Shops that slice sintered magnet blocks, and at times technical ceramics and quartz, lose much of a costly block to the cut when they saw one slice at a time. They need a dual-plate multi-wire saw: a machine that cuts two blocks, each glued to its own carrier plate, into many slices at once with one long diamond wire.

The saw runs for hours in a shop at 20 to 25 °C. Its cutting room is full of water-based coolant and abrasive sludge. One operator loads it from the front with a lift trolley, since a magnet block weighs about 55 kg. Worn wire guides are recut, not thrown away.

The maker is a machine-tool builder who buys rough castings from a jobbing foundry. Press tools made for this saw are ruled out, and fitters build each machine singly.

| Item | Target or limit |
|---|---|
| Volume | 40 machines a year |
| Load | two blocks of 220 x 220 x 150 mm |
| Slices | at least 75 full slices a load, 4 to 5.5 mm thick |
| Wire | 0.25 mm, up to 40 N, at least 1,000 m/min |
| Wire on board | at least 12 km |
| Coolant at the cut | at least 50 L/min |
| Swarf | caught on the machine, for all materials; emptied at most every second load |
| Floor space | 2,000 wide x 2,300 mm deep, doors shut, operator panel parked |
| Room height | 3,300 mm, with the machine open |
| Mass | at most 4,000 kg with coolant |
| Loading height | 900 to 1,200 mm |
| Shop supplies | 3 x 380 V with neutral, 50 Hz, 63 A; air 6 bar and chilled oil, G1/4; chilled water, G3/4; mist extraction, 76 mm duct |
| Guarding | ISO 13857, interlocks to ISO 14119 |

**Design reasoning**

**What the wire and the blocks ask for**

A 5 mm wire pitch with a 0.35 mm kerf gives slices of 4.65 mm. Across 220 mm that takes 44 strands, so 43 full slices a block and 86 a load.

At 40 N a strand, a roller wrapped through a quarter turn is pulled with 44 x 40 x √2 = 2.5 kN. This pull must not change the spacing of the strands. A plate carries 59 kg: block and glued graphite strip.

**Where the blocks sit, and how many rollers**

| Choice | Taken | Also weighed | Why it loses |
|---|---|---|---|
| Two blocks | side by side along the wire | one behind the other along the rollers | needs 480 mm of roller instead of 250 and 88 strands; with bearings 593 mm apart instead of 363, sag grows 2 x (593/363)³ = about 9 times |
| Wire web | four rollers in a rectangle | two rollers of 160 mm | the return span lies 159 mm above the cut, but the blocks rise up to 194 mm above it |
| Roller support | bearings at both ends | overhung from the rear | the front bearing takes 2.5 x 364/190 = 4.8 kN instead of about 1.3, and the free end droops |
| Enclosure | hood that lifts straight up | hood drawn forward | when open, it stands about 950 mm out in front, where the lift trolley has to dock |

The rollers stand at x = ±360, with axes at 1,390 and 1,700 mm. Their frame is one iron casting: a rear box, a hollow beam inside the wire loop and a front plate. The four 130 mm bores run through both ends and are bored in one set-up. The web's pull closes inside this casting. The beam's underside is 15 mm above the blocks at the upper feed stop.

The price is access. To change a roller, the fitter takes out its drawbolt and front bearing unit, and the web has to be wound again. The coats are (160 - 148)/2 = 6 mm thick with grooves of 0.7 mm, so worn ones can be recut. How thin they may get must be worked out, as each recut raises the lower span and ends the cut later.

**Lifting the work out of the wet**

The table rises into the lower span. Its rails and ball screw stay below the tray, and of the feed only its 150 mm steel ram passes through, inside a rubber bellows.

A straight wire reaches the blocks' undersides after 176 mm of feed. With a 5° bow it lags by 120 x tan 5° + 240 x tan 5°/2 = 21 mm, so the cut ends at about 197 mm. The stroke is 220 mm, and the stop still leaves 5 mm of the strip.

The moving parts are estimated at 200 kg. With two loaded plates and the wire's push that makes 3.4 kN, against the drive's 6 kN. The load hangs 190 mm ahead of the screw, and the carriages are 190 mm apart, so in the cut each carries about 3.4/2 = 1.7 kN against a rated 49.5 kN.

With the table down, three skids at 1,060 mm reach toward the operator. A loaded plate is pushed over them into a dovetail, then wedged and latched.

**Twenty metres of wire a second**

A 3 kW servo motor drives each roller. At 2,400 rpm the wire runs at π x 0.159 x 2,400 = 1,200 m/min. In the rear units, disc springs preload the sealed angular-contact bearings with 1,000 N. The front bearings are matched pairs, which slide in their bores as the roller warms, and chilled oil passes jackets round the rear units. Purge air keeps sludge out of the labyrinths.

The wire runs from spool to spool and back. A pack of 144 mm over a 110 mm barrel, 150 mm wide, has 1.02 million mm³; filled to 77%, it holds 16 km. An almost empty spool turns at 3,470 rpm, below the motor's 4,000.

A 110 mm arm on a motor shaft holds the tension: 2 x 40 x 0.11 = 8.8 N m, or 62% of the motor's rating. Rollers, spools and arms share one DC link, so the spool that pays off feeds the one that takes up.

**Keeping water in and hands out**

Tray, rim and splash wall are one stainless weldment, and the shut hood dips 22 mm below the rim's top. Two chains lift it by 900 mm. Hood and lift weigh an estimated 110 kg, or 1.1 kN, against the drive's 1.6 kN. If the drive fails with the catch bolt in, a ten-tooth ratchet stops the shaft within 15 x 12.7/10 = 19 mm of hood travel. For lowering, the bolt is drawn; how a failure is then noticed, and how far the hood drops before the bolt is back, must be settled before release.

The wire may only creep unless the hood is shut and the cabinet locked. Before release, a hand-held three-position enabling switch must be added, on a cable that reaches the hood and both cabinet doors, so that with either open the wire creeps only while the person at the wire holds this switch. The safety controller has two inputs free for it, but its eight outputs are taken, and all twelve drives share one pair of torque-off lines. Still to be worked out is how the wire is safely kept at rest while the hood moves and the arms hold the tension.

**Coolant and swarf**

A pump rated at 60 L/min and 1.3 bar feeds three slit pipes, beside the blocks and in the 40 mm between them. One load makes 2 x 44 x 0.35 x 220 x 150 mm³ = 1.0 L of solid swarf, or about 2 L of cake. A magnetic drum drops it into a 5.5 L pan. The drum cannot catch ceramics, quartz or the strips' graphite. Before release, a centrifuge for these must be added on the machine, inside the allowed floor space, clear of the doors and with room for two loads of sludge; its place, mass and current are still to be checked.

**What each family is made from**

| Pieces | Material | Process |
|---|---|---|
| Bed, column, roller frame, knee, table, spool stands | grey iron | sand cast, relieved, milled |
| Spindles | 42CrMo4 | turned, nitrided, ground |
| Bearing housings, roller cores, ram | C45 | turned |
| Roller coats, pulley tyres | polyurethane | cast on, grooved |
| Arms, slides, pulley hubs | aluminium 6061 | milled or turned |
| Hood, tray, splash wall, tank | stainless 304 | laser cut, bent, welded |
| Cabinet frame | S235 tube | sawn, drilled, welded |
| Skirt, panels, doors, electrical bay | DC01 sheet | laser cut, bent, painted |

At 40 a year, patterns for sand moulds pay and press tools do not. Castings therefore get raised pads, so that only the seats are milled. Covers are laser-cut blanks, left flat or folded on a press brake.

Motors, drives, bearings, rails, ball screws, chains, gearboxes, pump, separator, heat exchanger, sensors and safety gear are bought.

**Order of building**

1. Bed on its eight feet, then column, rails, feed drive, knee and ram. The column is aligned and screwed down before its dowel holes are reamed.
2. Winding units, built on the bench.
3. Cabinet frame, skirt, tank, tray, bellows and table.
4. Roller frame, bearing units, rollers, work plates, then the web.
5. Lift and hood.
6. Electrical bay, panels and operator pendant.

**Check against the brief**

| Target | Verdict |
|---|---|
| 40 a year | to be tested; no piece needs a press tool |
| Two blocks of 220 x 220 x 150 | met: 10 mm clear of the middle pipe, 15 mm of the beam |
| 75 slices, 4 to 5.5 mm | met: 86 of 4.65 mm |
| 40 N, 1,000 m/min | met by the motors' ratings: arm at 62%, wire at 1,200 m/min; the drag of the cut is to be tested |
| 12 km of wire | met: 16 km on each spool |
| 50 L/min | to be tested; the pump's rating is 60, before losses in pipes and strainer |
| Swarf | magnets: to be tested, with room for two loads; ceramics, quartz and the strips' graphite: missed, the drum lets them through |
| Floor 2,000 x 2,300 | met without the centrifuge: 1,755 x 2,058 over handles and locks; with it, to be checked |
| Height 3,300 | met: 2,910 with the hood up |
| 4,000 kg | to be tested; estimate 3,300 without the centrifuge |
| Loading 900 to 1,200 | met: 1,060 |
| Hours of wet running at 20 to 25 °C | to be tested: seals against sludge, and the heat of bearings, motors and drives |
| Supplies | ports: met, G1/4 for air and oil, G3/4 for water, 76 mm for mist; current: to be tested, 27 kW/(√3 x 380 V) = 41 A without the centrifuge, before losses and at power factor 1, behind a 50 A breaker |
| Guarding | missed: the wire can creep within reach of hands with no switch held; all else to be tested in the risk assessment |

The model still lacks both the enabling switch and the centrifuge. Two more weak spots remain. Another slice thickness needs regrooved rollers. The pendant sweeps beyond the floor space when it is swung out.

design.py (build123d, millimetres) builds the pieces and their assembly, and ends with product, the parts list, where each made piece names the folder of its shop programs. Its other words: bodies: what moves as one, the first standing still; joins: how the copies of a body hold; joints: a tree, each at 0 in the pose drawn; stops: copies that meet at the end of a range; couples: gears, screws, belts and cables; springs: their two ends; cables: drawn only; order: each copy with the way it comes from, and how far; show: about six seconds of the product at work; bends: pressed aside as the other moves; carries: the load of its use; yearly: how many are made in a year; spec: the ratings, loads, sizes and flows of such a product; drives: what moves each axis; tools: tool points with their payload; harnesses: wires and cables with their ends, holds and runs, cut to length; fills: oil, gas, sand, potting or vacuum in a vessel, not drawn; tolerances: datums, sizes and fits that matter, by piece. Part 1 of 10:

FILE: design.py
"""Dual-plate diamond multi-wire saw: four rollers, rising table, two winding units, lifting hood."""

import math
from functools import cache
from os.path import commonprefix

from build123d import *


# The machine's datum is the floor under the middle of the column's machined face; the front is -y.
# Castings and covers that exist once are dimensioned from that datum, all other pieces from their own seat.

# ---- Fits: bores have their nominal size, H7 unless said
FIT, TIGHT, LEAD_IN = 0.02, 0.02, 1  # a spigot's clearance; interference of dowels and small bearings; chamfer
STOCK, DRAFT = 4, 1.5  # on the machined faces of castings; degrees, in sand

# ---- Covers
SIDES = (-1, 1)  # left, right
SKIN, THIN = 2, 1.5  # sheet of the covers; of doors and hood
HALF_W, SKIN_Z = 620, 130  # half the machine's width; lower edge of all covers
SKIRT_X, SKIRT_Y, SKIRT_R = 600, -980, 30
RIM_Y, RIM_Z, RIM_H, RIM_R = -1000, 912, 60, 60
TRAY_X, TRAY_Y, TRAY_Z, TRAY_RIB_Y = 556, -966, 833, -512  # z: its underside at the splash wall
TRAY_FALL, TRAY_KINK_Y, TRAY_FRONT_Z, GUTTER_Z, GUTTER_W = 1, -520, 820, 790, 110  # degrees over the knee, then steeply into the gutter
CABINET_Y, CABINET_Z, SEAM = 800, 1840, 4
COVER_X, COVER_Y, COVER_Z = 548, 445, 2012
BAY_Y, BAY_Z = 1055, 1367
BAY_MID = 927
FAN_Z, FAN_PORT, FAN_SQ, FAN_DEEP, FAN_PITCH = (856, 1222), 132, 135, 38, 118
VENT_SLOT, VENT_PITCH, VENT_COUNT, VENT_Z = (88, 17), (106, 44), (2, 10), 1616
PANEL_SCREW_Y, PANEL_SCREW_Z = (32, 780), [237 + 255 * i for i in range(7)]
STRIP_X, STRIP_Y, STRIP_TOP = 590, -103, 1836
WIPER, WIPER_Y = 40, -43
WIPER_BACK, WIPER_LAND = -6, 30  # it covers the rim's ledge behind the safety edge
STRIP_Z = (RIM_Z + STRIP_TOP) / 2
STRIP_SCREWS = [297 * (i - 1.5) for i in range(4)]  # about the strip's middle
STRIP_FOOT_X = 568
SIDE_SILL_L, PANEL_RIB_L, PANEL_RIB_Z = 920, 680, 1560

# ---- Hood
HOOD_X, HOOD_Y, HOOD_BACK, HOOD_BEVEL = 545, -955, -4, 55
HOOD_Z, BAND_Z, HOOD_TOP, BAND_PROUD, BAND_LAP = 890, 1866, 2010, 5, 20
HOOD_STROKE, HOOD_RAISED, ROOF_RIB_Y = 900, 72, (-60, -350, -640)  # raised: so far up, the hood passes over the rim when it is fitted
EDGE_W, EDGE_H, EDGE_LIP, EDGE_FOOT = 22, 45, 2.5, 15  # safety edge under the hood, inside the rim
FRONT_WINDOW, FRONT_WINDOW_AT = (664, 395), (-47, 1423)
SIDE_WINDOW, SIDE_WINDOW_AT = (265, 580), (-364, 1530)
WINDOW_R = 38
WINDOW_LAP, SURROUND, PANE, GASKET = 20, 16, 6, 2
BADGE_TOP, BADGE_BOTTOM, BADGE_Z, BADGE_H, BADGE_T = 524, 320, 1778, 108, 12
BADGE_SCREWS = [(-120, 45), (120, 45)]

# ---- Doors: (width, height), and the middle of their opening
DOOR_DEEP, DOOR_GAP, PIVOT, HINGE_PLAY = 20, 3, 10, 0.25
DOOR_SWING = 2 * math.degrees(math.atan2(PIVOT + DOOR_GAP, PIVOT))  # until the leaf meets the opening's edge
FRONT_DOOR, FRONT_DOOR_AT = (400, 496), (20, 441)
SIDE_DOOR, SIDE_DOOR_AT = (600, 504), (-430, 455)
CABINET_DOOR, CABINET_DOOR_AT = (708, 1150), (401, 770)
BAY_DOOR, BAY_DOOR_AT = (570, 1030), (0, 822)
DOOR_SLOT, DOOR_SLOT_PITCH, DOOR_SLOT_COUNT, DOOR_SLOT_DROP = (56, 12), (101, 58.5), (5, 8), 207
PULL, PULL_IN, CATCH_IN, CATCH_DOWN = (18, 48), 32, 45, 16
HANDLE_PITCH, HANDLE_IN, HANDLE_DROP = 96, 24, 15
LOCK, LOCK_CAM, LOCK_GRIP, LOCK_DOWN = (19, 16, 25), (40, 16, 2), 25.2, 67  # barrel: thread, flats, length; down: from the door's magnet

# ---- Bed and column
BED_Z, BED_TOP, BED_PAD, BED_PLATE = 110, 280, 8, 30
BED_FRONT, BED_STEP, BED_BACK, BED_NOSE_X, BED_X = -650, -60, 975, 350, 490
FEET = [(s * x, y) for x, y in ((298, -582), (298, 62), (472, 238), (472, 890)) for s in SIDES]
FOOT_PAD, FOOT_THREAD, LUG, LUG_Z, LUG_TOP = 95, 30, (100, 130), 68, 130
FOOT_STUD, FOOT_H = (40, 160), 180  # the thread's two ends
COLUMN_X, COLUMN_FRONT, COLUMN_BACK, COLUMN_TOP, CAST_WALL = 220, 10, 340, 1790, 25
COLUMN_FLANGE_X, COLUMN_FOOT, COLUMN_HEAD, COLUMN_SCREW_X = 270, 35, 40, 245
COLUMN_SCREWS = [(s * x, y) for x, y in ((75, -20), (COLUMN_SCREW_X, 165), (COLUMN_SCREW_X, 300), (100, 365)) for s in SIDES]
COLUMN_DOWELS, COLUMN_RIBS, COLUMN_PAD = [(s * COLUMN_SCREW_X, 230) for s in SIDES], (680, 1050, 1420), 10

# ---- Rollers and spindle cartridges; z runs from the column's face toward the front
ROLLER_X, ROLLER_Z, WORK_Y = 360, (1390, 1700), -365
ROLLER_AXES = [(s * ROLLER_X, z) for z in ROLLER_Z for s in SIDES]
HEAD_Z, ROLLER_RISE = sum(ROLLER_Z) / 2, ROLLER_Z[1] - ROLLER_Z[0]
ROLLER_D, CORE_D, CORE_L, COAT_L = 160, 148, 260, 250
WIRE_D, KERF, WIRE_PITCH, STRANDS, GROOVE_DEEP = 0.25, 0.35, 5, 44, 0.7
WIRE_TENSION, WIRE_BOW, PAYLOAD = 40, 5, 59  # N at most; degrees, in the cut; kg on each plate
GROOVES = [WIRE_PITCH * (i - (STRANDS + 1) / 2) for i in range(STRANDS + 2)]
WEB_R = ROLLER_D / 2 - GROOVE_DEEP + WIRE_D / math.sqrt(2)  # the wire's middle in a 90 degree groove
BOSS_R, REAR_BOX, FRONT_PLATE, BEAM = 95, 195, (535, 620), (400, 220, 1630)  # beam: width, height, z
HEAD_SCREWS = [(s * COLUMN_SCREW_X, HEAD_Z + 130 * (i - 1.5)) for s in SIDES for i in range(4)]
HEAD_DOWELS, HEAD_SEAL_T, HEAD_SEAL_FREE = [(s * COLUMN_SCREW_X, HEAD_Z) for s in SIDES], 2.8, 4
HOUSING_D, HOUSING_L, FLANGE_D, FLANGE_T, FLANGE_PCD = 130, 200, 170, 20, 150
BEARING_BORE, BEARING_OD, BEARING_B, BEARING_BALL = 60, 95, 18, 10.15  # 7012, ISO 15
CONE_D, CONE_Z, CONE_L, CONE_ANGLE, CONE_GAP = 80, 232, 30, 15, 3
SPINDLE_END, COUPLING_Z, LANTERN_L, LANTERN_FOOT = 32, -51, 148, 14
SPINDLE_THREAD_Z, NOSE_THREAD, LANTERN_HEAD, LANTERN_WINDOW = COUPLING_Z + 3, 42, 18, (56, (-46, -98))  # window: width, and the heights of the coupling's two clamp screws
TAIL_NOSE_Z, TAIL_LIP, SHOULDER_D = -2 * WORK_Y - HOUSING_L, 6, 86  # shoulder: behind the bearings' outer rings
TAIL_BEARING_Z, TAIL_END, DRAWBOLT_D, DRAWBOLT_L, DRAWBOLT_THREAD = TAIL_NOSE_Z + TAIL_LIP, 600, 20, 375, 50
WAIST_D, WAIST_Z, SLINGER_BORE, SLINGER_SEAT_D = 59, (20, 170), 68, 68.06  # the spindle is relieved between its seats; r6
SPINDLE_FLATS, SPINDLE_FLAT_Z, FLAT_CORNER = 70, (214, 231), 1  # a spanner holds the collar while the drawbolt or spool bolt is turned
SPACER_D, SEAL_SLEEVE_L, COVER_GAP = 70, 12, 0.15  # the rear cover makes a gap seal on the sleeve
DISC_SPRING, SPRING_H = (94, 75.5, 3), 6.6  # outside, bore, three nested discs of 1; two such packs, as fitted, preload both bearings with 1000 N
REAR_SEAT = SEAL_SLEEVE_L + BEARING_B - FLANGE_T  # the rear bearing's inner face
SPRING_SEAT, SPACER_L = REAR_SEAT + SPRING_H, HOUSING_L - BEARING_B - REAR_SEAT
JOURNAL_D, TAIL_BORE, NUT_PITCH = BEARING_BORE + 0.01, BEARING_OD + 0.02, 2  # k5; G6, in which the tail bearings and the sprung rear bearings slide
SLINGER_T, LABYRINTH_R, LABYRINTH, LANTERN_D, PILOT_L = 13, 56, (6, 5), 126, 4  # labyrinth groove: width, depth
CARTRIDGE_D, PILOT_D = (d - 2 * FIT for d in (HOUSING_D, LANTERN_D))  # ground to g6
NOSE_Z, NOSE_PIN, NOSE_PIN_DEEP, NOSE_PIN_AT, CONE_DEEP = CONE_Z + CONE_L, 8, 13, [(0, 21)], CONE_L - CONE_GAP + 2
JACKET_Z, JACKET_W, JACKET_DEEP, JACKET_SEALS = [39 + 32 * i for i in range(4)], 26, 2.5, (14, 162)
OIL_BORE, OIL_PORTS, OIL_PORT_R = 5, {60: JACKET_Z[-1], 120: JACKET_Z[0]}, FLANGE_D / 2 - 1.5  # each port's angle, and the groove that it serves
CORD, CORD_GROOVE, JACKET_RING, CAP_RING = 3, (4, 2.4), 125, 106  # O-rings to ISO 3601: cord, groove, bores
AIR_Z, AIR_JET, GALLERY_D, GALLERY_Z = 175, 3, 10.5, ROLLER_Z[1]  # purge air: groove round each housing, its jets, the drillings in the roller frame
AIR_SEALS, AIR_JET_ANGLES = (JACKET_SEALS[1], 2 * AIR_Z - JACKET_SEALS[1]), (45, 225)  # O-rings on both sides of that groove
AIR_BAR, RESTRICTOR, RESTRICTOR_R, WIPE_JET = 3, (4, 4, 0.6), 62.5, 2  # thread, length, orifice: each jet takes 9 L/min, so the drillings keep their pressure for the wipes
GALLERY_RIB, GALLERY_PLUG, WIPE_PORT_Z = 40, 12, ROLLER_Z[0] - BOSS_R + 2  # the iron round each drilling; DIN 906 M12 x 1.5; spot faces under the frame
GALLERY_Y = (-AIR_Z, 2 * WORK_Y + AIR_Z)

# ---- Feed
FEED_STROKE, FEED_RAIL_X, FEED_RAIL_Z, FEED_RAIL_L, FEED_CARRIAGE_Z = 220, 160, 555, 540, (345, 535)
KNEE_X, KNEE_Z, KNEE_TOP, KNEE_FRONT, KNEE_DOG = 225, 290, 600, -470, (340, 586)
FEED_SCREW_Y, FEED_SHOULDER_Z, FEED_NUT_Z, FEED_GEARBOX_Z = -175, 492, 575, 354
BRACKET_FOOT, BRACKET_X, BRACKET_WALL, BRACKET_NOTCH, RAIL_EDGE = 20, 79, 30, 66, 5
BRACKET_SCREWS, BRACKET_DOWELS = [(s * BRACKET_X, y) for s in SIDES for y in (-112, -10)], [(s * BRACKET_X, -80) for s in SIDES]
FEED_STOP_Z, FEED_STOP_SCREWS = (KNEE_DOG[0] - 10, KNEE_DOG[1] + FEED_STROKE + 10), [(-18, 0), (18, 0)]
RAM_D, RAM_BORE, RAM_L, RAM_PCD = 150, 110, 405, 130
BELLOWS_Z, COLLAR_D, COLLAR_H, COLLAR_FOOT, CUFF, BEAD = 830, 170, 40, 5, 20, 5
HATCH_D, HATCH_BORE, HATCH_H, HATCH_PCD, HATCH_T = 140, 100, 20, 127, 3  # the ball screw is drawn up through it, with its nut
TABLE_Z, TABLE_X, TABLE_Y, TABLE_H = KNEE_TOP + RAM_L, 310, 130, 55
SKID_Y, SKID_X, LATCH_PAD = -550, (65, 195, 245), 40  # three skids reach forward to the rim: half the middle one, and the flanks of the outer ones
PLATE_X, PLATE_H, DOVETAIL_ANGLE, DOVETAIL_H, DOVETAIL_END, STRIP_H = 130, 25, 60, 14, 85, 50
DOVETAIL_W = DOVETAIL_H / math.tan(math.radians(DOVETAIL_ANGLE))
WORK, WORK_H = 220, 150
FEED_CUT, STRIP_LEFT = 200, 5  # the fully bowed wire leaves the blocks at 196; the limit switch follows, and at the stop a straight wire leaves so much of the strip
WEDGE_X, WEDGE_BACK, WEDGE_LIFT, WEDGE_SCREWS, LATCH_T, LATCH_DOWN = 266, 24, 2, [(0, -70), (0, 70)], 8, 16

# ---- Winding units
WIRE_X, STAND_X, STAND_T, STAND_FOOT = 440, 380, 20, 16
STAND_Y, STAND_TOP, STAND_RIB_Y, STAND_RIB_T = (100, 490), 1225, 270, 15
STAND_SCREWS = [(x, y) for x in (-38, 32) for y in (175, 445)]  # about the plate's middle plane
PULLEY_R, PULLEY_SEAT, PULLEY_SPACER = 50, 42, 10  # seat: the carriers' faces, off the stand
PULLEY_BEARING, PULLEY_RIM, PULLEY_THREAD = (12, 28, 8), (44, 7), (10, 12)  # 6001-2RS, ISO 15; rim: radius, half width
PULLEY_CAP_Z, PULLEY_CAP_T, FLINGER_D = 11, 4, 36
SPOOL_X, SPOOL_Y, SPOOL_SEAT_Z, SPOOL_STAND_FOOT = 370, 625, 640, 22
SPOOL_STAND_SCREWS = [(x, y) for x in (-70, 70) for y in (-115, 115)]
SPOOL_D, BARREL_D, PACK_D, SPOOL_FLANGE, SPOOL_WIDTH, SPOOL_PCD, DISC_T = 200, 110, 144, 15, 150, 170, 50
SPOOL_H, SPOOL_BORE, SPOOL_CAP_T, SPOOL_BOLT_L = 2 * SPOOL_FLANGE + SPOOL_WIDTH, 44, 14, 250
SPOOL_Z = CONE_Z + CONE_GAP + DISC_T  # over the cartridge's seat
TRAVERSE_Y, TRAVERSE_STROKE = 360, 160
TRAVERSE_Z = SPOOL_SEAT_Z + SPOOL_Z + SPOOL_FLANGE + SPOOL_WIDTH / 2 - PULLEY_R
TRAVERSE_SCREW_OFF, TRAVERSE_SCREW_OUT, TRAVERSE_SHOULDER_Z, TRAVERSE_MOTOR, NUT_LUG = 85, 32, 1125, 100, 15
TRAVERSE_HEAD_SCREWS = [(y, z) for y in (-24, 24) for z in (-35, -75)]
TRAVERSE_KEY_HOLES = [(10.5, -49.5), (10.5, -76.5)]  # in line with the coupling's two clamp screws
ARM_Y, ARM_Z, ARM_T, ARM_W, ARM_SWING, BUFFER_D, BUFFER_AT = 420, 450, 22, 24, 35, 20, 90
ARM_L = 110  # the standing motor holds 8.8 N m at full tension, 62% of its rating
ARM_SLOT = (-ARM_L / 2 - 8, 0)  # middle of the lightening slot
SENSOR_Y, SENSOR_Z, SENSOR_PCD = TRAVERSE_Y - 4 * PULLEY_R, 1100, 62
ENTRY_Z = SENSOR_Z + 2 * PULLEY_R
ENTRY_Y = {-1: WORK_Y - GROOVES[0] + PULLEY_R, 1: WORK_Y - GROOVES[-1] + PULLEY_R}
BAR_X, BAR_Y, BAR_Z, BAR_D, BAR_L, BAR_THREAD = 390, -150, 1250, 30, 310, (20, 30)
WIPE_Z, WIPE_THREAD, WIPE_PORT = SENSOR_Z + PULLEY_R, 16, (20, 18)  # air wipes, where the wire passes the splash wall; port: off the wire, off the wall
DRIP_PAN, DRIP_PAN_AT = (64, 340), (456, 300)

# ---- Cabinet frame and hood lift
TUBE, TUBE_WALL, POST_W = 40, 4, 120
FRAME_X, FRAME_TOP = HALF_W - SKIN, CABINET_Z - SKIN
POST_IN, POST_BACK, RAIL_X, REAR_Y = FRAME_X - POST_W, SKIN + TUBE, FRAME_X - TUBE / 2, CABINET_Y - TUBE / 2
STAY_L, STAY_SCREW_X, BEARER_SCREW_X = 100, 440, (-220, 220)
ROOF_SCREW_Y, WALL_SCREW_X = (90, 400, 720), (-330, -110, 110, 330)
SKIRT_SCREW_X, SKIRT_SCREW_Z = 578, (220, 480, 740)
BAY_SCREW_Z, BAY_FLANGE_X, LID_SCREW_X = (380, 700, 1040, 1310, 1430, 1730), 588, (-540, -180, 180, 540)
REAR_MEMBER_Z = (BED_TOP + TUBE / 2, FRAME_TOP - TUBE / 2)
HOOD_RAIL_X, HOOD_CARRIAGE_Z, STILE_X, STILE_T = 518, (895, 1015), 460, 10
STILE_Z, STILE_WEB, SHIELD_X, SHIELD_Z, SHIELD_W = (850, BAND_Z + BAND_LAP), (60, 5), 498.5, 1080, 25  # web: width, thickness
HOOD_SCREW_Y, HOOD_SCREW_Z, STILE_WEB_Z, POST_TOP = -50, [1020 + 100 * i for i in range(9)], 935, 1985
HOOD_RAIL_Z = (sum(HOOD_CARRIAGE_Z) + HOOD_STROKE) / 2
CHAIN_X, LIFT_Y, LIFT_PLATE_T, PILLOW_X, PILLOW_H, PILLOW_PITCH, LIFT_SHAFT_D = 480, 85, 12, 430, 36.5, 105, 25
CHAIN_PITCH, CHAIN_LINKS, CHAIN_ROLLER, CHAIN_H, CHAIN_INNER, CHAIN_OUTER = 12.7, 194, 8.51, 11.8, 7.75, 14.5  # ISO 606 08B-1
SPROCKET_N, SPROCKET_OD, SPROCKET_T, SPROCKET_HUB, SPROCKET_L = 15, 66.2, 7.2, 45, 28
SPROCKET_R = CHAIN_PITCH / 2 / math.sin(math.pi / SPROCKET_N)
CHAIN_SPAN = (CHAIN_LINKS - SPROCKET_N) / 2 * CHAIN_PITCH
CHAIN_LUG, LUG_SCREWS, LINK_PIN = (24, 40), [(0, -11), (0, 11)], 4.5
LUG_BLADE, LUG_SLOT = (CHAIN_LUG[0] - CHAIN_OUTER - 0.1) / 2, 8  # ISO 13857: a fingertip reaches 20 through such a slot, and the chain is 47 behind it
BLADE_X, BLADE_EDGE, BLADE_BEVEL, LUG_HEAD = CHAIN_X - (CHAIN_LUG[0] - LUG_BLADE) / 2, 0.6, 22, 12  # bevel: degrees, at both ends
LIP_X, LIP_L, LIP_H, LIP_T, LIP_FOOT = BLADE_X + (LUG_BLADE - BLADE_EDGE) / 2, HOOD_STROKE + 64, 14, 1, (6, 15.5)  # two lips meet on the line of the blade's edges
LIP_SCREWS, LIP_SLIT = [(11.75, 188 * (i - 2.5)) for i in range(6)], 0.1
LIFT_SHAFT_R, IDLER_PLATE, TAKE_UP, JACK_GAP = LIFT_SHAFT_D / 2 - FIT, (80, 12), 20, 16  # idler plate: height, thickness
RATCHET_X, RATCHET_D, RATCHET_ROOT, RATCHET_T, RATCHET_TEETH = -200, 100, 72, 14, 10
BOLT_D, BOLT_STROKE, BOLT_RISE, CATCH_POST, CATCH_POST_Y, SOLENOID_SCREWS = 14, 10, 7.5, (90, 15), LIFT_Y + 53, [(-32, 0), (32, 0)]
KEY_X = (-CHAIN_X + 10, 0, CHAIN_X - 10, RATCHET_X + 8)
GUARD_X, GUARD_Y, GUARD_Z, GUARD_SCREWS = (456, 532, 560), 130, 660, [(548, 702 + 525 * i) for i in range(3)]  # inner leg, outer leg, foot; back; floor
GUARD_GAP, LIFT_PLATE = 4, (2 * PILLOW_X + 50, 150)  # ISO 13857: no fingertip passes a slot of 4
APRON_X, APRON_Z, APRON_GROMMET = 228, 350, (330, 742)  # the splash wall goes on under the tray, and parts the skirt from the winding units

# ---- Purge air, cooling oil and mist extraction
SERVICE_X, SERVICE_Y, SERVICE_TOP, SERVICE_T, SERVICE_NOTCH = 478, 766, 850, 6, (160, 200, 550)  # a hand reaches the cables behind through the notch
AIR_UNIT_AT, AIR_UNIT_L, AIR_UNIT_OFF, AIR_UNIT_SCREWS = (520, 800), 94, 30, [(0, -24), (0, 24)]
SUPPLY, SUPPLY_AT, SUPPLY_PORTS, SUPPLY_SCREWS = (84, 40, 40), (532, 360), [(28 * i, -24) for i in (-1, 0, 1)], [(-14, 0), (14, 0)]
HOSE_D, FITTING_H, HOSE_ELBOW = 8, 21, (23, 15)  # elbow: reach, height of the hose
MIST_D, MIST_L, MIST_AT = 76, 490, (250, 1966)

# ---- Air for the motors: in by the doors' slots and over the upper roller motors, out through the slotted box
CABINET_FAN, CABINET_FAN_Z = (160, 62, 156, 138), 1600  # square, depth, port, hole pitch
ROOF_VENT_Y, COVER_VENT_Z, AIR_SLOT_PITCH = 290, 55, (66, 24)
CABINET_FAN_LEAD = (0, CABINET_Y + 45)

# ---- Cable ways
TRAY_SIDE, TIE_PITCH, TIE_SLOT = 25, (24, 130), (20, 6)  # tie bridges across and along
FLOOR_TRAY_Y, FLOOR_TRAY_L, FLOOR_TRAY_SCREWS, COLUMN_TRAY_Z, COLUMN_TRAY_L, HOSE_WINDOW_Z = 576, 440, (372, REAR_Y), 1060, 1340, 1580
TRAY_EAR, EAR_TIES, SENSOR_EAR_Z, HOSE_EAR_Z = (50, 230, 36), (170, 210), 940, 1470  # on the column's tray: width, reach, height; its ties, off the middle
TIE_RAIL_X, TIE_RAIL_Y, TIE_RAIL_L, TIE_RAIL_SCREWS = 305, (-385, -120, 250), 260, [(-18, y) for y in (-110, 110)]
GLAND_Z, GLAND_PITCH, SHELF_DEEP, SHELF_DROP = (985, 1338), 1.5, 220, 16  # glands over the small and the large drives
SERVO_CABLE = {16: 9.5, 20: 11}  # each gland's thread, and the cable that it grips
ENTRY_PLATE, ENTRY_PLATE_X, ENTRY_PLATE_Z, ENTRY_HOLES = (112, 36), 65, 372, [(13 * (i - 3.5), 7.5 * s) for s in SIDES for i in range(8)]
CABLES = {  # as sold, and across
    "mains": ("5x16 cable", 22.5), "resistor": ("5x1 silicone cable", 7.7), "pump": ("4x1.5 cable", 8), "fan": ("3x0.75 cable", 5.7), "agitator": ("2x1.5 cable", 6.9),
    "solenoid": ("4x0.5 cable", 5.7), "switch": ("3x0.25 cable", 4.3), "interlock": ("4x0.25 cable", 4.8), "lock": ("5x0.34 cable", 5.6), "bridge": ("5x0.14 screened cable", 5), "analogue": ("6x0.14 screened cable", 5.3),
    "serial": ("3x0.25 screened cable", 4.8), "pendant": ("14x0.34 screened twisted-pair robot cable", SERVO_CABLE[16]), "bus": ("slim Cat6 cable", 3.8), "earth": ("10 mm2 green-yellow", 6.1),
}
PIERCED = [  # membranes of the left and the right entry plate, and their cables
    {0: "solenoid", 1: "agitator", 2: "pump", **dict.fromkeys((3, 4, 5, 6, 7, 13), "switch"), **dict.fromkeys((9, 10, 12, 14), "interlock"), 11: "lock", 15: "lock"},
    {0: "bridge", 2: "bridge", 14: "pendant", 7: "earth", 15: "earth"}]
STIFF_CABLES = ("mains", "resistor", "pump", "agitator", "pendant")  # these spring back, the others stay as they are dressed
LACING, LACE_SLOT, LACE_AT = (25, 25), (13, (20, 5)), 18  # a lacing bar's flange and foot; its slots' place and size; where the cables lie
GROMMET, NECK_HOLE, TRAY_GROMMETS, RIB_TIE = (14, 8), 14, [(-2 * TIE_PITCH[0], z) for z in (550, 795)], (10, 700, 7)  # grommet: hole, bore; tie hole in the stands' ribs: place, diameter
MAINS_GLAND, MAINS_AT, PENDANT_GLAND_Z, HOOD_GROMMET = 40, (588, BAY_MID), 1600, (440, 1783)
ROOF_GLAND, ROOF_GROMMET = (-175, 385), (-215, 385)  # for the cables of lift and fall catch
STUD_FLANGE, LUG_T, BED_EARTH = (13, 1.5), 1.2, (110, 690)  # earth studs: the bare face under the ring terminal, and that terminal's thickness
M12_SOCKET, PUMP_SOCKET, AGITATOR_SOCKET = (16, 12), (97, 130), (26, 125)  # flange socket: diameter, height; its seat: off the motor's axis, over the lid
M8_NECK = (10, 20)  # carries the socket on the back of a sensor through its wall
DOOR_SEAL, SEAL_SHORT = 8, 19  # width; from the hinge line to the upper and lower strips
SOCKET_H, SOCKET_BACK, DRIVE_SOCKET = 18, 0.6, (15.4, 41, 8)  # on the motors, and how far back; on the drives

# ---- Coolant
TANK, TANK_Y, LID_T = (680, 280, 280), -805, 3
TANK_Z = FRONT_DOOR_AT[1] - FRONT_DOOR[1] / 2 - DOOR_GAP  # level with the sill, so that it slides out
TANK_BEARER_X, BEARER_PLATE_T = 170, 8
TANK_FLANGE, TANK_SCREWS = 26, [(x, s * 124) for x in (-300, 300) for s in SIDES]
GAUGE_BOLTS, TANK_PLUG_Z, TANK_SOCKET = [(0, 180 + s * 127 / 2) for s in SIDES], 24, (36, 18)
PUMP_X, PUMP_PCD, DRAIN_X, DRAIN_D, DRAIN_L, TIE_LUG_X = -260, 115, 115, 76, 135, 185
SEPARATOR_X, SEPARATOR_W, SEPARATOR_H, SEPARATOR_OUTLET = (50, 330), 196, 170, (36, 180, 308)  # about the lid's middle; outlet: length, width, place
SEPARATOR_SCREWS = [(x, s * 106) for x in (80, 275) for s in SIDES]
DRUM_D, DRUM_AT, CHUTE_END = 110, (225, 72), (396, 60)  # the magnetic drum lifts the swarf out, and a scraper sheds it over the chute
SEPARATOR_BOX, SEPARATOR_SOCKETS = 200, [(150, 140), (185, 140)]  # the terminal box's face; its sockets: on to the agitator, and the supply
SLUDGE_PAN, SLUDGE_X, SLUDGE_SHELF = (162, 265, 200), 455, (376, -708, 480)  # EN 631 GN 1/4, for two cuts; shelf: inner edge, middle, length
STRAINER_L = 80
SPRAY_X, SPRAY_Z, SPRAY_D, SPRAY_WALL, SPRAY_L = 268, 1350, 20, 2, 280
HEADER_X, HEADER_T, HEADER_BORE_Z = 290, 35, 15
FINE_PITCH, SPRAY_THREAD, PIPE_PLUG, PLUG_L = 1.5, 16, 18, 10  # each pipe screws into the header, and a lock nut keeps its aim
SLIT_SAW, SLIT_DEEP = 40, 3
SPRAY_SLIT, SPRAY_AIM = (0.5, 220), 30  # a curtain over the whole web, whatever its pitch; the outer two lean toward the blocks
HEADER_SCREWS = [(x, -21) for x in (-200, 0, 200)]
SPRAY_SEAT = HEADER_T - 9
SPRAY_SLIT_Z = -WORK_Y - REAR_BOX - SPRAY_SEAT
RISER_X, RISER_Y, RISER_D, RISER_L, RISER_Z = PUMP_X, -REAR_BOX - HEADER_BORE_Z, 25, 90, 800  # z: the flow switch's outlet
RISER_HOSE_D, RISER_HOSE_L, SLEEVE_D, SLEEVE_Z, SLEEVE_L = 33, 490, 48, 825, 50
COOLER, COOLER_PORTS, COOLER_STUB, COOLER_STUDS = (76, 310, 78), (42, 278), 20, [(0, -80), (0, 80)]
PORT_DEEP, FITTING_ARM, VALVE_L, FLOW_SWITCH_L, COOLANT_BORE = 14, 34, 64, 100, 19
COOLER_X, COOLER_Y = RISER_X - COOLER_PORTS[0] / 2, RISER_Y + FITTING_ARM - PORT_DEEP + COOLER_STUB + COOLER[2]
COOLER_Z = RISER_Z - FLOW_SWITCH_L - FITTING_ARM - COOLER_PORTS[1] / 2
COOLER_BRACKET_T, COOLER_SCREWS = 5, [(-20, -55), (20, -55)]
VALVE_Y, VALVE_Z = RISER_Y + FITTING_ARM - VALVE_L / 2, COOLER_Z - COOLER_PORTS[1] / 2
WATER_X, WATER_PLATE, BULKHEAD = (-460, -520), (170, 70, 5), (32, 12, 24)  # chilled water out and in; bulkhead: diameter, length above and below

# ---- Electrical bay; places on the backplate are as seen from behind the machine
BACKPLATE, BACKPLATE_T, BACKPLATE_Z, BACKPLATE_OFF = (1120, 980), 3, 810, 10
BACKPLATE_SCREW_X, BACKPLATE_RAILS = (-545, 0, 545), [(0, -475), (0, 475)]
EDGE_TIES = [(14 - BACKPLATE[0] / 2, y) for y in (170, -10, -170)]  # slots, for ties round the backplate's edge
DRIVE_3000, DRIVE_750, DRIVE_400 = (110, 260, 200, 245.6), (70, 168, 180, 156), (40, 168, 170, 156)  # w, h, d, hole pitch
DRIVE_PLACES = {DRIVE_3000: [(132 * (i - 3.5), 330) for i in range(8)], DRIVE_750: [(s * 115, 20) for s in SIDES], DRIVE_400: [(-s * 35, 20) for s in SIDES]}
PORT_IN, PORT_MAINS, PORT_CONTROL, PORT_BUS, PORT_BRAKE = 10, 82, 120, 148, (22, 80)  # each drive loops mains, control and bus through, at both sides of its lower face
RJ45, CONTROLLER_BUS = (11.9, 5.9, 13), (50, 52)  # IEC 60603-7: the socket's width, its height over the contacts, its depth
DIN_L, DIN_SCREWS, DIN_SEAT, END_CLIP_W, SIDE_FIELD = 330, [(-150, 0), (150, 0)], 2, 10, 370
DIN_ROWS = [(s * SIDE_FIELD, y) for s in SIDES for y in (-10, -300)] + [(0, -255)]
DUCT, DUCT_WALL, DUCT_SLOT, DUCT_PITCH, UPRIGHT_X = (40, 80), 1.6, 12, 20, 185
DUCT_TOP, DUCT_MID, DUCT_LOW = DUCT_LEVELS = (120, -140, -430)
CROSS_DUCTS = [(s * SIDE_FIELD, y) for s in SIDES for y in (DUCT_TOP, DUCT_LOW)] + [(0, DUCT_MID), (SIDE_FIELD, DUCT_MID)]
UPRIGHT_Y, UPRIGHT_L = (DUCT_TOP + DUCT_LOW) / 2, DUCT_TOP - DUCT_LOW + DUCT[0]
MAINS_LANE, EARTH_LANE, CONTROL_LANE, DATA_LANE = 20, 35, 51, 66  # depths in the ducts
POLE, WIDE_SLICE, SLICE, CLAMP, ENTRY_W = 17.8, 10.2, 6.2, 5, 5.5  # pitches of the terminals; the widest wire entry
RAIL_GEAR = {  # width, height, depth from the rail's face, height of the front, depth of the shoulders
    "Rail end clip": (END_CLIP_W, 45, 30, 30, 20), "Controller": (130, 100, 70, 60, 56), "Analogue module": (45, 100, 70, 60, 56), "Safety controller": (45, 100, 115, 80, 95),
    "Interface relay": (SLICE, 90, 76, 60, 50), "Power supply": (85, 125, 128, 110, 115), "Fuse module": (72, 90, 70, 60, 56), "Board carrier": (70, 84, 10, 84, 10),
    **{f"{name} breaker": (poles * POLE, 85, 68, 45, 44) for name, poles in (("Main", 4), ("Drive", 3), ("Pump", 3), ("Axis", 1), ("Supply", 1), ("Fan", 1))},
    "Main contactor": (55, 114, 130, 68.4, 91), "Pump contactor": (45, 58, 73, 34.8, 51.1),
    "Earth terminals": (10 * WIDE_SLICE, 58, 47, 40, 36), "Neutral terminals": (4 * WIDE_SLICE, 58, 47, 40, 36),
    **{f"{name} terminals": (count * SLICE, 48, 42, 33, 31) for name, count in (("Pump", 4), ("Control", 6))}, "Pendant terminals": (14 * SLICE, 48, 62, 33, 52),
    **{f"{name} terminals": (count * SLICE, 90, 66, 50, 54) for name, count in (("Sensor", 13), ("Door", 3), ("Fan", 3))},
}
LOW, HIGH, TIERS = 28, 42, (16, 28, 40, 52)  # wire entries, over a device's back
TERMINAL_ROWS = {  # upper (1) or lower (-1) face, height, pitch, and the marks from left to right; {} counts on from the number behind, a dot is a blank
    "Main breaker": [(1, LOW, POLE, "N 1 3 5"), (-1, LOW, POLE, "n 2 4 6")],
    **dict.fromkeys(("Drive breaker", "Pump breaker"), [(1, LOW, POLE, "1 3 5"), (-1, LOW, POLE, "2 4 6"), (-1, HIGH, POLE, "2a 4a 6a")]),
    **dict.fromkeys(("Axis breaker", "Supply breaker", "Fan breaker"), [(1, LOW, POLE, "1"), (-1, LOW, POLE, "2"), (-1, HIGH, POLE, "2a")]),
    "Main contactor": [(1, LOW, POLE, "1 3 5"), (1, HIGH, POLE, "1a 3a 5a"), (-1, LOW, POLE, "2 4 6"), (-1, 68, 9, "A1 A2 21 22")],
    "Pump contactor": [(1, LOW, 9, "1 3 5 A1"), (-1, LOW, 9, "2 4 6 A2")],
    "Interface relay": [(1, HIGH, SLICE, "A1"), (1, LOW, SLICE, "A2"), (-1, HIGH, SLICE, "11"), (-1, LOW, SLICE, "14")],
    "Power supply": [(1, HIGH, 9, "+ -"), (-1, LOW, 9, "PE N L")],
    "Fuse module": [(1, LOW, 9, "+ -"), (1, TIERS[3], CLAMP, "{}", 1, 12), (1, HIGH, CLAMP, "M{}", 1, 12), (-1, HIGH, CLAMP, "M{}", 13, 16)],
    "Safety controller": [(1, 48, CLAMP, "A1 A2 . . T1 T2 T3 T4"), (1, 62, CLAMP, "Q{}", 1, 8), (-1, 48, CLAMP, "I{}", 1, 8), (-1, 62, CLAMP, "I{}", 9, 16), (-1, 76, CLAMP, "I{}", 17, 24)],
    "Controller": [(1, 50, CLAMP, "L+ M . Q{}", 1, 10), (-1, 50, CLAMP, "I{} . A B G", 1, 14)],
    "Analogue module": [(1, 50, CLAMP, "L+ M"), (-1, 50, CLAMP, "2+ 2- 1+ 1- 0V 24V")],
    **{f"{name} terminals": [(1, z, pitch, "{}", 1, count), (-1, z, pitch, "{}b", 1, count)]
       for name, z, pitch, count in (("Earth", LOW, WIDE_SLICE, 10), ("Neutral", LOW, WIDE_SLICE, 4), ("Pendant", TIERS[3], SLICE, 14), ("Pump", LOW, SLICE, 4), ("Control", LOW, SLICE, 6))},
    **{f"{name} terminals": [(1, TIERS[2], SLICE, "+ {}A", 1, count), (1, TIERS[3], SLICE, "- {}B", 1, count), *[(-1, z, SLICE, ". {}" + tier, 1, count) for z, tier in zip(TIERS, "+-ab")]]
       for name, count in (("Sensor", 12), ("Door", 2))},
    "Fan terminals": [(s, z, SLICE, "{}" + tier + "b" * (s < 0), 1, 3) for s in SIDES for z, tier in zip(TIERS, ("PE", "N", "L"))],
}
RAIL_GROUPS = [  # between two end clips: the rail, where the group ends on the right, and its devices by their tags
    (0, -60, {"F1": "Main breaker"}),
    (0, 163, {"F2": "Axis breaker", "F3": "Pump breaker", "F4": "Drive breaker", "F5": "Drive breaker"}),
    (1, 163, {"F6": "Fan breaker", "F7": "Supply breaker", "XE": "Earth terminals", "XN": "Neutral terminals", "K1": "Main contactor", "K2": "Main contactor"}),
    (2, 120, {"A1": "Safety controller", "A2": "Controller", "A3": "Analogue module"}),
    (3, 135 + SLICE, {"K3": "Pump contactor", "K4": "Interface relay", "K5": "Interface relay", "F8": "Fuse module", "G1": "Power supply", "X5": "Fan terminals", "X6": "Door terminals"}),
    (4, 148 + 2 * SLICE, {"X1": "Pendant terminals", "A4": "Board carrier", "X2": "Sensor terminals", "X3": "Pump terminals", "X4": "Control terminals"}),
]
BUSBAR_POLES, AMPLIFIER, AMPLIFIER_PITCH, BOARD_T, BOARD_Z = 10, (66, 80), (58, 72), 1.6, 21.5
LINE_FILTER, LINE_FILTER_AT, LINE_FILTER_HOLES, FILTER_PORT = (270, 85, 135), (-395, -140), (255, 60), 80
RESISTOR, RESISTOR_PITCH, RESISTOR_Z, RESISTOR_LEAD, BRAKED = (60, 215, 30), 197, 1600, 20, (0, 1, 2, 5, 6, 7)  # braked: the drives of rollers and spools
RESISTOR_X = [-DRIVE_PLACES[DRIVE_3000][slot][0] for slot in BRAKED]
ISOLATOR_SQ, ISOLATOR_PITCH, ISOLATOR_Z, ISOLATOR_BODY = 64, 48, sum(FAN_Z) / 2, (92, 60, 80)

# ---- Switches
SWITCH, SWITCH_SCREWS, SWITCH_EAR, LIMIT_H, INTERLOCK_H = (40, 18), [(-15, 0), (15, 0)], 6, 26, 17
FEED_SWITCH_Z = (FEED_STOP_Z[0] + 20, FEED_STOP_Z[1] - 20)
HOME_SWITCH = (TRAVERSE_Y + 40, TRAVERSE_Z + 100)
HOOD_SWITCH_X, HOOD_SWITCH_Z, FLAG_H, DOOR_SWITCH = 472, FRAME_TOP - TUBE / 2, 10.5, (22, -12)  # the hood's carriages pass its switches 4 off
FLAG_Z = (HOOD_SWITCH_Z, HOOD_SWITCH_Z - HOOD_STROKE)  # left: shut; right: open
GUARD_LOCK, GUARD_LOCK_AT, GUARD_LOCK_SCREWS = (32, 36, 130), (578, 64, 762), [(0, 55), (0, 115)]  # at: where the bolt leaves the case
GUARD_BOLT_D, TONGUE = 10, (24, 4)
TARGET, TARGET_GAP, TARGET_SCREWS = (-14, 30, 12), 3, [(20, s * 6) for s in SIDES]  # the door's coded target: its two ends about the bolt, and its height
SKIRT_BAR_Z, DISTRIBUTOR, DISTRIBUTOR_Y, DISTRIBUTOR_STUDS = 760, (70, 44, 44), -405, [(0, -29), (0, 29)]
SENDER_AT, SENDER_OFF, SENDER_SCREWS, RECEIVER_AT, RECEIVER = (-498, 1130), 14, [(-27, 45), (27, 45)], (-300, 1040), (20, 22)  # the safety edge's radio link; receiver: thread, its length

# ---- Pendant
PENDANT, PENDANT_TOP, BEZEL, BEZEL_T, BEZEL_CHAMFER, FACE_T = (410, 310, 100), 1393, (25, 19), 12, 2, 3
SCREEN, SCREEN_UP, BUTTON_DOWN, BUTTON_PITCH = (250, 136), 14, 81, 70
BUTTONS = [(BUTTON_PITCH * (i - 1.5), -BUTTON_DOWN) for i in range(4)]
GRIP_PITCH, GRIP_D, GRIP_REACH, GRIP_Y = 160, 22, 90, -20
TOUCH_DEEP, TOUCH_BRIDGE, BUTTON_DEEP = 40, (10, 6), 45  # bridge for a cable tie: place, height
STOP_CONTACTS, PUSH_CONTACT = ("11 12", "21 22"), "13 14"  # two that break; one that makes
PENDANT_FLOOR = 20  # up to the seams, which are ground flush
DROP_TUBE, ELBOW, ELBOW_Z, ELBOW_TOP, SWIVEL_D, SWIVEL_T = 80, 90, 1829, 1969, 125, 6
BOOM_PIVOT, BOOM_Z, BOOM_L, BOOM_ANGLE, BOOM_TAIL = (698, 113), 1886, 750, 8, 60
BOOM_SWING, PENDANT_SWING, STOP_PIN_R, BOOM_BEARING, BUSH_FLANGE = 90, 45, 38, 120, 3
BOOM_PIVOT_D, BUSH_D, PENDANT_PIVOT_D, SWIVEL_PITCH, SWIVEL_THREAD = 50, 56, 40, 1.5, 28
BOOM_FLANGE, BOOM_PIN, BOOM_PIN_R, BOOM_TRACK = 12, (10, 24), 39, 10  # the stop pin stands 9 deep in its track
BOOM_SCREWS = [(BOOM_PIVOT[1] + y, z) for y in (-58, 58) for z in (1690, 1775)]

# ---- Bought units, to their catalogues
SERVO_3000 = dict(sq=130, bolts=145, hole=9, spigot=110, lip=6, flange=12, d=24, out=65, key=8, body=208, encoder=90, socket=23)
SERVO_750 = dict(sq=80, bolts=90, hole=6.6, spigot=70, lip=3, flange=8, d=19, out=35, key=6, body=150, encoder=76, socket=17)
SERVO_400 = dict(sq=60, bolts=70, hole=5.5, spigot=50, lip=3, flange=7.5, d=14, out=30, key=5, body=100, encoder=56, socket=17)
RAIL_35 = dict(w=34, h=29, waist=25, pitch=80, hole=9, head=14, sink=12, top=55, gap=7.5, wide=70, long=112.4, block=80, bx=50, by=50, tap=8, deep=12)
RAIL_20 = dict(w=20, h=17.5, waist=14.6, pitch=60, hole=6, head=9.5, sink=8.5, top=30, gap=4.6, wide=44, long=77.5, block=50.5, bx=36, by=32, tap=5, deep=6)
SCREW_40 = dict(d=40, lead=10, thread=330, journal=30, journal_l=90, end=25, end_l=92, nut=63, nut_l=83, flange=93, flange_t=14, flat=70, pcd=78, hole=9, angles=(45, 75, 105, 135), nipple=((28, 0, 14), (0, 0, 1)))
SCREW_16 = dict(d=16, lead=5, thread=275, journal=12, journal_l=41, end=10, end_l=15, nut=28, nut_l=50, flange=48, flange_t=10, flat=40, pcd=38, hole=5.5, angles=(45, 90, 135), nipple=((20, 0, 5), (1, 0, 0)))
FK30 = dict(bore=30, square=93, flange=117, flange_t=30, pilot=75, pilot_l=32, pcd=95, hole=11, inner=66, collar=45)
FK12 = dict(bore=12, square=44, flange=54, flange_t=10, pilot=36, pilot_l=17, pcd=44, hole=4.5, inner=31, collar=19.8)
WORM = dict(centres=50, foot=60, top=84, long=120, wide=85, holes=(80, 70), foot_t=7, hub=92, bore=25, flange=80, ratio=30, worm=35, wheel=64)
PORT, PORT_PITCH = 26.44, 1.814  # ISO 228 G3/4
G14, G18, PLUG_D = 13.16, 9.73, 8  # ISO 228 G1/4 and G1/8; DIN 906 M8 x 1
PUMP_PORT_Z, PUMP_REACH = 30, 70
CLINCH = {5: (6.4, 8.7, 2), 6: (8.7, 11, 4)}  # self-clinching nuts: hole, body, height
CAP_HEADS = {3: (5.5, 2.5), 4: (7, 3), 5: (8.5, 4), 6: (10, 5), 8: (13, 6), 10: (16, 8), 12: (18, 10), 16: (24, 14), 20: (30, 17)}  # ISO 4762: head, key
BUTTON_HEADS = {4: (7.6, 2.2, 2.5), 5: (9.5, 2.75, 3), 6: (10.5, 3.3, 4)}  # ISO 7380: head, height, key
CLEAR = {3: 3.2, 4: 4.5, 5: 5.5, 6: 6.6, 8: 9, 10: 11, 12: 13.5, 16: 17.5, 20: 22}
COARSE = {3: 0.5, 4: 0.7, 5: 0.8, 6: 1, 8: 1.25, 10: 1.5, 12: 1.75, 16: 2, 20: 2.5, 30: 3.5, G18: 0.907, G14: 1.337}
LIFT_Z = FRAME_TOP + LIFT_PLATE_T + WORM["foot"]
IDLER_Z, BRACKET_H = LIFT_Z - CHAIN_SPAN, FEED_SHOULDER_Z - 2 - FK30["flange_t"] - BED_TOP
HOOD_LUG_Z = LIFT_Z - 81.75 * CHAIN_PITCH  # midway between two pins of the chain
HOOD_RAIL_L = HOOD_STROKE + HOOD_CARRIAGE_Z[1] - HOOD_CARRIAGE_Z[0] + RAIL_20["long"]
TRAVERSE_RAIL_L = TRAVERSE_STROKE + RAIL_20["long"]
RAIL_STOP, STILE_FACE = 20, -RAIL_20["top"] - STILE_T
EDGE_BACK = STILE_FACE - 2  # the safety edge runs back to the stiles, and ends behind the wipers' fronts

CUT = Mode.SUBTRACT
PLANES = {"x": Plane.YZ, "y": Plane.XZ, "z": Plane.XY}
WAYS = {"x": Vector(1, 0, 0), "y": Vector(0, 1, 0), "z": Vector(0, 0, 1)}
X, Y, Z = WAYS.values()


# ======== Features. Across axis x a place is (y, z), across y it is (x, z), across z it is (x, y).

def circle_of(d, count, start=0):
    return [(d / 2 * math.cos(a), d / 2 * math.sin(a)) for a in (math.radians(start + 360 * i / count) for i in range(count))]


def corners_of(u, v):
    return [(a * u / 2, b * v / 2) for a in SIDES for b in SIDES]


def about(centres, places):
    return [(a + u, b + v) for a, b in centres for u, v in places]


def both(places):
    return [(s * u, v) for s in SIDES for u, v in places]


def block(x0, x1, y0, y1, z0, z1, mode=Mode.ADD):
    with Locations(((x0 + x1) / 2, (y0 + y1) / 2, (z0 + z1) / 2)):
        Box(abs(x1 - x0), abs(y1 - y0), abs(z1 - z0), mode=mode)


def boss(d, start, end, at=((0, 0),), axis="z", mode=Mode.ADD):
    with Locations(*[Pos(WAYS[axis] * (start + end) / 2) * PLANES[axis].location * Pos(u, v) for u, v in at]):
        Cylinder(d / 2, abs(end - start), mode=mode)


def drill(d, start, end, at=((0, 0),), axis="z"):
    boss(d, start, end, at, axis, CUT)


def core_size(d, pitch=None):
    return round(d - (pitch or COARSE[d]), 1)


def tap(d, mouth, end, at=((0, 0),), axis="z"):
    """A blind thread, with its core hole three pitches deeper."""
    drill(core_size(d), mouth, end + math.copysign(3 * COARSE[d], end - mouth), at, axis)
    drill(d, mouth, end, at, axis)


def lead_in(d, mouth, inward, at=((0, 0),), axis="z", size=LEAD_IN):
    with Locations(*heads(at, mouth + inward * size / 2, axis, inward)):
        Cone(d / 2 + size, d / 2, size, mode=CUT)


def cross_drill(d, outer, inner, z, angle):
    with Locations(Rot(0, 0, angle)):
        drill(d, outer, inner, [(0, z)], "x")


def drafted(sketch, half):
    """To both sides of a parting at x = 0."""
    extrude(Plane.YZ * sketch, amount=half, both=True, taper=DRAFT)


def groove(r, z, width, depth):
    """Corners of a groove in a half section that runs toward +z."""
    return [(r, z - width / 2), (r - depth, z - width / 2), (r - depth, z + width / 2), (r, z + width / 2)]


def threaded_end(d, tip, shoulder, pitch=None):
    """Chamfer, thread and relief, from the tip toward +z."""
    pitch = pitch or COARSE[d]
    root = d / 2 - 0.75 * pitch
    return [(root, tip), (d / 2, tip + 0.75 * pitch), (d / 2, shoulder - 2 * pitch), (root, shoulder - 2 * pitch), (root, shoulder)]


def grease_nipple(origin, toward):
    with Locations(Plane(origin, z_dir=toward)):  # DIN 71412 A
        for d, start, end in ((7.5, -1, 3), (4.5, 3, 7), (6.5, 7, 10)):
            boss(d, start, end)


def prism(sketch, start, end, axis="z", mode=Mode.ADD):
    extrude(Pos(WAYS[axis] * min(start, end)) * PLANES[axis].location * sketch, amount=abs(end - start), dir=WAYS[axis], mode=mode)


def turned(*half_section, mode=Mode.ADD):
    revolve(Plane.XZ * outline(*half_section), axis=Axis.Z, mode=mode)


def outline(*corners):
    """A polygon; a third number rounds that corner."""
    points = [c[:2] for c in corners]
    if sum(a[0] * b[1] - b[0] * a[1] for a, b in zip(points, points[1:] + points[:1])) < 0:
        points.reverse()
    with BuildSketch() as sketch:
        Polygon(*points, align=None)
        for u, v, radius in (c for c in corners if len(c) == 3):
            fillet(sketch.vertices().sort_by_distance((u, v, 0))[0], radius)
    return sketch.sketch


def symmetric(*right_half):
    return [*right_half, *[(-c[0], *c[1:]) for c in reversed(right_half)]]

def oblong(w, h, radius=0, at=((0, 0),)):
    with BuildSketch() as sketch:
        with Locations(*at):
            RectangleRounded(w, h, radius) if radius else Rectangle(w, h)
    return sketch.sketch


def hexagon(across_flats):
    with BuildSketch() as sketch:
        RegularPolygon(across_flats / 2, 6, major_radius=False)
    return sketch.sketch


def slots(size, at, pitch=(1, 1), count=(1, 1)):
    with BuildSketch() as sketch:
        with Locations(*at), GridLocations(*pitch, *count):
            SlotOverall(*size)
    return sketch.sketch


def arc_slot(radius, start, sweep, width):
    with BuildSketch() as sketch:
        SlotArc(Edge.make_circle(radius, start_angle=start, end_angle=start + sweep), width)
    return sketch.sketch


def folded(face, t):
    """Section of bent sheet. The metal lies left of the line; bends have an inner radius of t, or a corner's third number."""
    points = [Vector(*c[:2]) for c in face]
    lefts = [(b - a).normalized().rotate(Axis.Z, 90) for a, b in zip(points, points[1:])]
    near, far = [], []
    for corner, p, before, after in zip(face, points, lefts[:1] + lefts, lefts + lefts[-1:]):
        q, turn, r = p + (before + after) * (t / (1 + before.dot(after))), before.cross(after).Z, (*corner, t)[2]
        bent = abs(turn) > 1e-6
        near.append((p.X, p.Y, r + t * (turn > 0))[:2 + bent])
        far.append((q.X, q.Y, r + t * (turn < 0))[:2 + bent])
    return outline(*near, *reversed(far))


def pan(x0, x1, y0, y1, top, deep, t):
    """Sheet with four flanges folded down and relieved corners."""
    prism(folded([(x1, top - deep), (x1, top), (x0, top), (x0, top - deep)], t), y0 + 2 * t, y1 - 2 * t, "y")
    prism(folded([(y1, top - deep), (y1, top), (y0, top), (y0, top - deep)], t), x0 + 2 * t, x1 - 2 * t, "x")


def box_tube(w, h, wall, start, end, at=(0, 0), axis="z"):
    prism(oblong(w, h, 1.5 * wall, [at]), start, end, axis)
    prism(oblong(w - 2 * wall, h - 2 * wall, 0.5 * wall, [at]), start, end, axis, CUT)


def opening(door, at, leaves=1):
    return oblong(leaves * (door[0] + DOOR_GAP) + DOOR_GAP, door[1] + 2 * DOOR_GAP, 0, [at])


def mirrored(piece, plane=Plane.YZ):
    with BuildPart() as other:
        add(piece)
        mirror(about=plane, mode=Mode.REPLACE)
    return other.part


def make_ring(outer, bore, length):
    with BuildPart() as ring:
        boss(outer, 0, length)
        drill(bore, 0, length)
    return ring.part


# ======== Standard parts

@cache
def make_cap_screw(d, length):
    head, key = CAP_HEADS[d]
    with BuildPart() as screw:
        turned((0, -length), (d / 2, -length), (d / 2, 0), (head / 2, 0), (head / 2, 0.9 * d), (head / 2 - 0.1 * d, d), (0, d))
        prism(hexagon(key), 0.45 * d, d, mode=CUT)
    return screw.part


@cache
def make_button_screw(d, length):
    head, high, key = BUTTON_HEADS[d]
    with BuildPart() as screw:
        boss(head, 0, high)
        fillet(screw.edges().sort_by(Axis.Z)[-1], 0.85 * high)
        boss(d, -length, 0)
        prism(hexagon(key), 0.4 * high, high, mode=CUT)
    return screw.part


def make_hex_screw(d, length, across_flats, high):
    with BuildPart() as screw:
        boss(d, -length, 0)
        prism(hexagon(across_flats), 0, high)
    return screw.part


def make_set_screw(d, length):
    with BuildPart() as screw:
        boss(d, -length, 0)
        prism(hexagon(d / 2), -d / 2, 0, mode=CUT)
    return screw.part


def make_nut(d, across_flats, high):
    with BuildPart() as nut:
        prism(hexagon(across_flats), 0, high)
        drill(d, 0, high)
    return nut.part


def make_lock_nut(d, outer, high):
    with BuildPart() as nut:
        boss(1.2 * d + 1, 0, 1)
        boss(outer, 1, high)
        with PolarLocations(outer / 2, 4):
            Box(0.08 * outer, 0.1 * outer, 2 * high, mode=CUT)
        drill(d, 0, high)
    return nut.part


def make_pin(d, length):
    with BuildPart() as pin:
        boss(d, 0, length)
    return pin.part


def make_dowel(d, length):
    with BuildPart() as pin:  # ISO 2338 m6
        boss(d + TIGHT, 0, length)
        chamfer(pin.edges().filter_by(GeomType.CIRCLE), 0.1 * d)
    return pin.part


def make_pull_dowel(d, length, thread):
    with BuildPart() as pin:  # ISO 8735: it is drawn from a blind hole by its thread
        add(make_dowel(d, length))
        drill(thread, length - 2 * thread, length)
    return pin.part


def make_o_ring(bore):
    with BuildPart() as ring:
        Torus((bore + CORD) / 2, CORD / 2)
    return ring.part


def make_circlip():
    with BuildPart() as clip:  # DIN 472 28 x 1.2, as it sits in its groove
        boss(29.4, 0, 1.2)
        drill(24.6, 0, 1.2, [(0.5, 0)])
        boss(4.6, 0, 1.2, [(11.4, s * 4.4) for s in SIDES])
        block(0, 15, -2, 2, 0, 1.2, CUT)
        drill(2, 0, 1.2, [(11.4, s * 4.4) for s in SIDES])
    return clip.part


def make_hose_fitting():
    with BuildPart() as fitting:
        boss(G18, -6, 0)
        prism(hexagon(14), 0, 5)
        boss(13.8, 5, FITTING_H - 2.5)
        boss(12, 5, FITTING_H)  # release collar
        drill(6, -6, FITTING_H)
        drill(HOSE_D, 2.5, FITTING_H)
    return fitting.part


def make_hose_elbow(thread):
    reach, high = HOSE_ELBOW
    with BuildPart() as elbow:
        boss(thread, -6, 0)
        prism(hexagon(round(thread + 4)), 0, 5)
        boss(12, 5, high)
        boss(14.5, -7.5, reach - 2.5, [(0, high)], "x")
        boss(12, 0, reach, [(0, high)], "x")  # release collar
        drill(5.5, -6, high)
        drill(6, -3.5, reach, [(0, high)], "x")
        drill(HOSE_D, 4.5, reach, [(0, high)], "x")
    return elbow.part


def make_cable_gland(thread, bore):
    flats, high = 2 * round(0.56 * thread + 1), max(23, 0.9 * thread)
    with BuildPart() as gland:  # EN 62444; in the EMC kind a spring inside bonds the screen
        boss(thread, -7, 0)
        prism(hexagon(flats), 0, 4)
        boss(thread, 4, 9)
        prism(hexagon(flats), 9, high - 6)
        turned((0, high - 6), (thread / 2 + 1.5, high - 6), (thread / 2 + 1.5, high, 4), (0, high))
        drill(bore, -7, high)
    return gland.part


def make_grommet():
    r, bore = GROMMET[0] / 2, GROMMET[1]
    with BuildPart() as grommet:
        turned((bore / 2, -4), (r - 0.5, -4), (r + 0.8, 0), (r, 0), (r, SKIN), (r + 3, SKIN), (r + 3, SKIN + 3), (bore / 2, SKIN + 3))
    return grommet.part


def make_entry_plate(pierced):
    w, h = (side - 0.2 for side in ENTRY_PLATE)
    with BuildPart() as plate:
        prism(oblong(w + 10, h + 10, 5), 0, 5)
        prism(oblong(w, h, 2), -7, 0)
        prism(outline(*symmetric((h / 2, -7), (h / 2 + 0.6, -SKIN))), -40, 40, "x")  # barbs
        prism(oblong(w - 2.4, h - 2.4, 1), -7, 0, mode=CUT)
        drill(10, 0, 3, ENTRY_HOLES)
        for k, kind in pierced.items():
            drill(CABLES[kind][1], 0, 5, [ENTRY_HOLES[k]])
    return plate.part
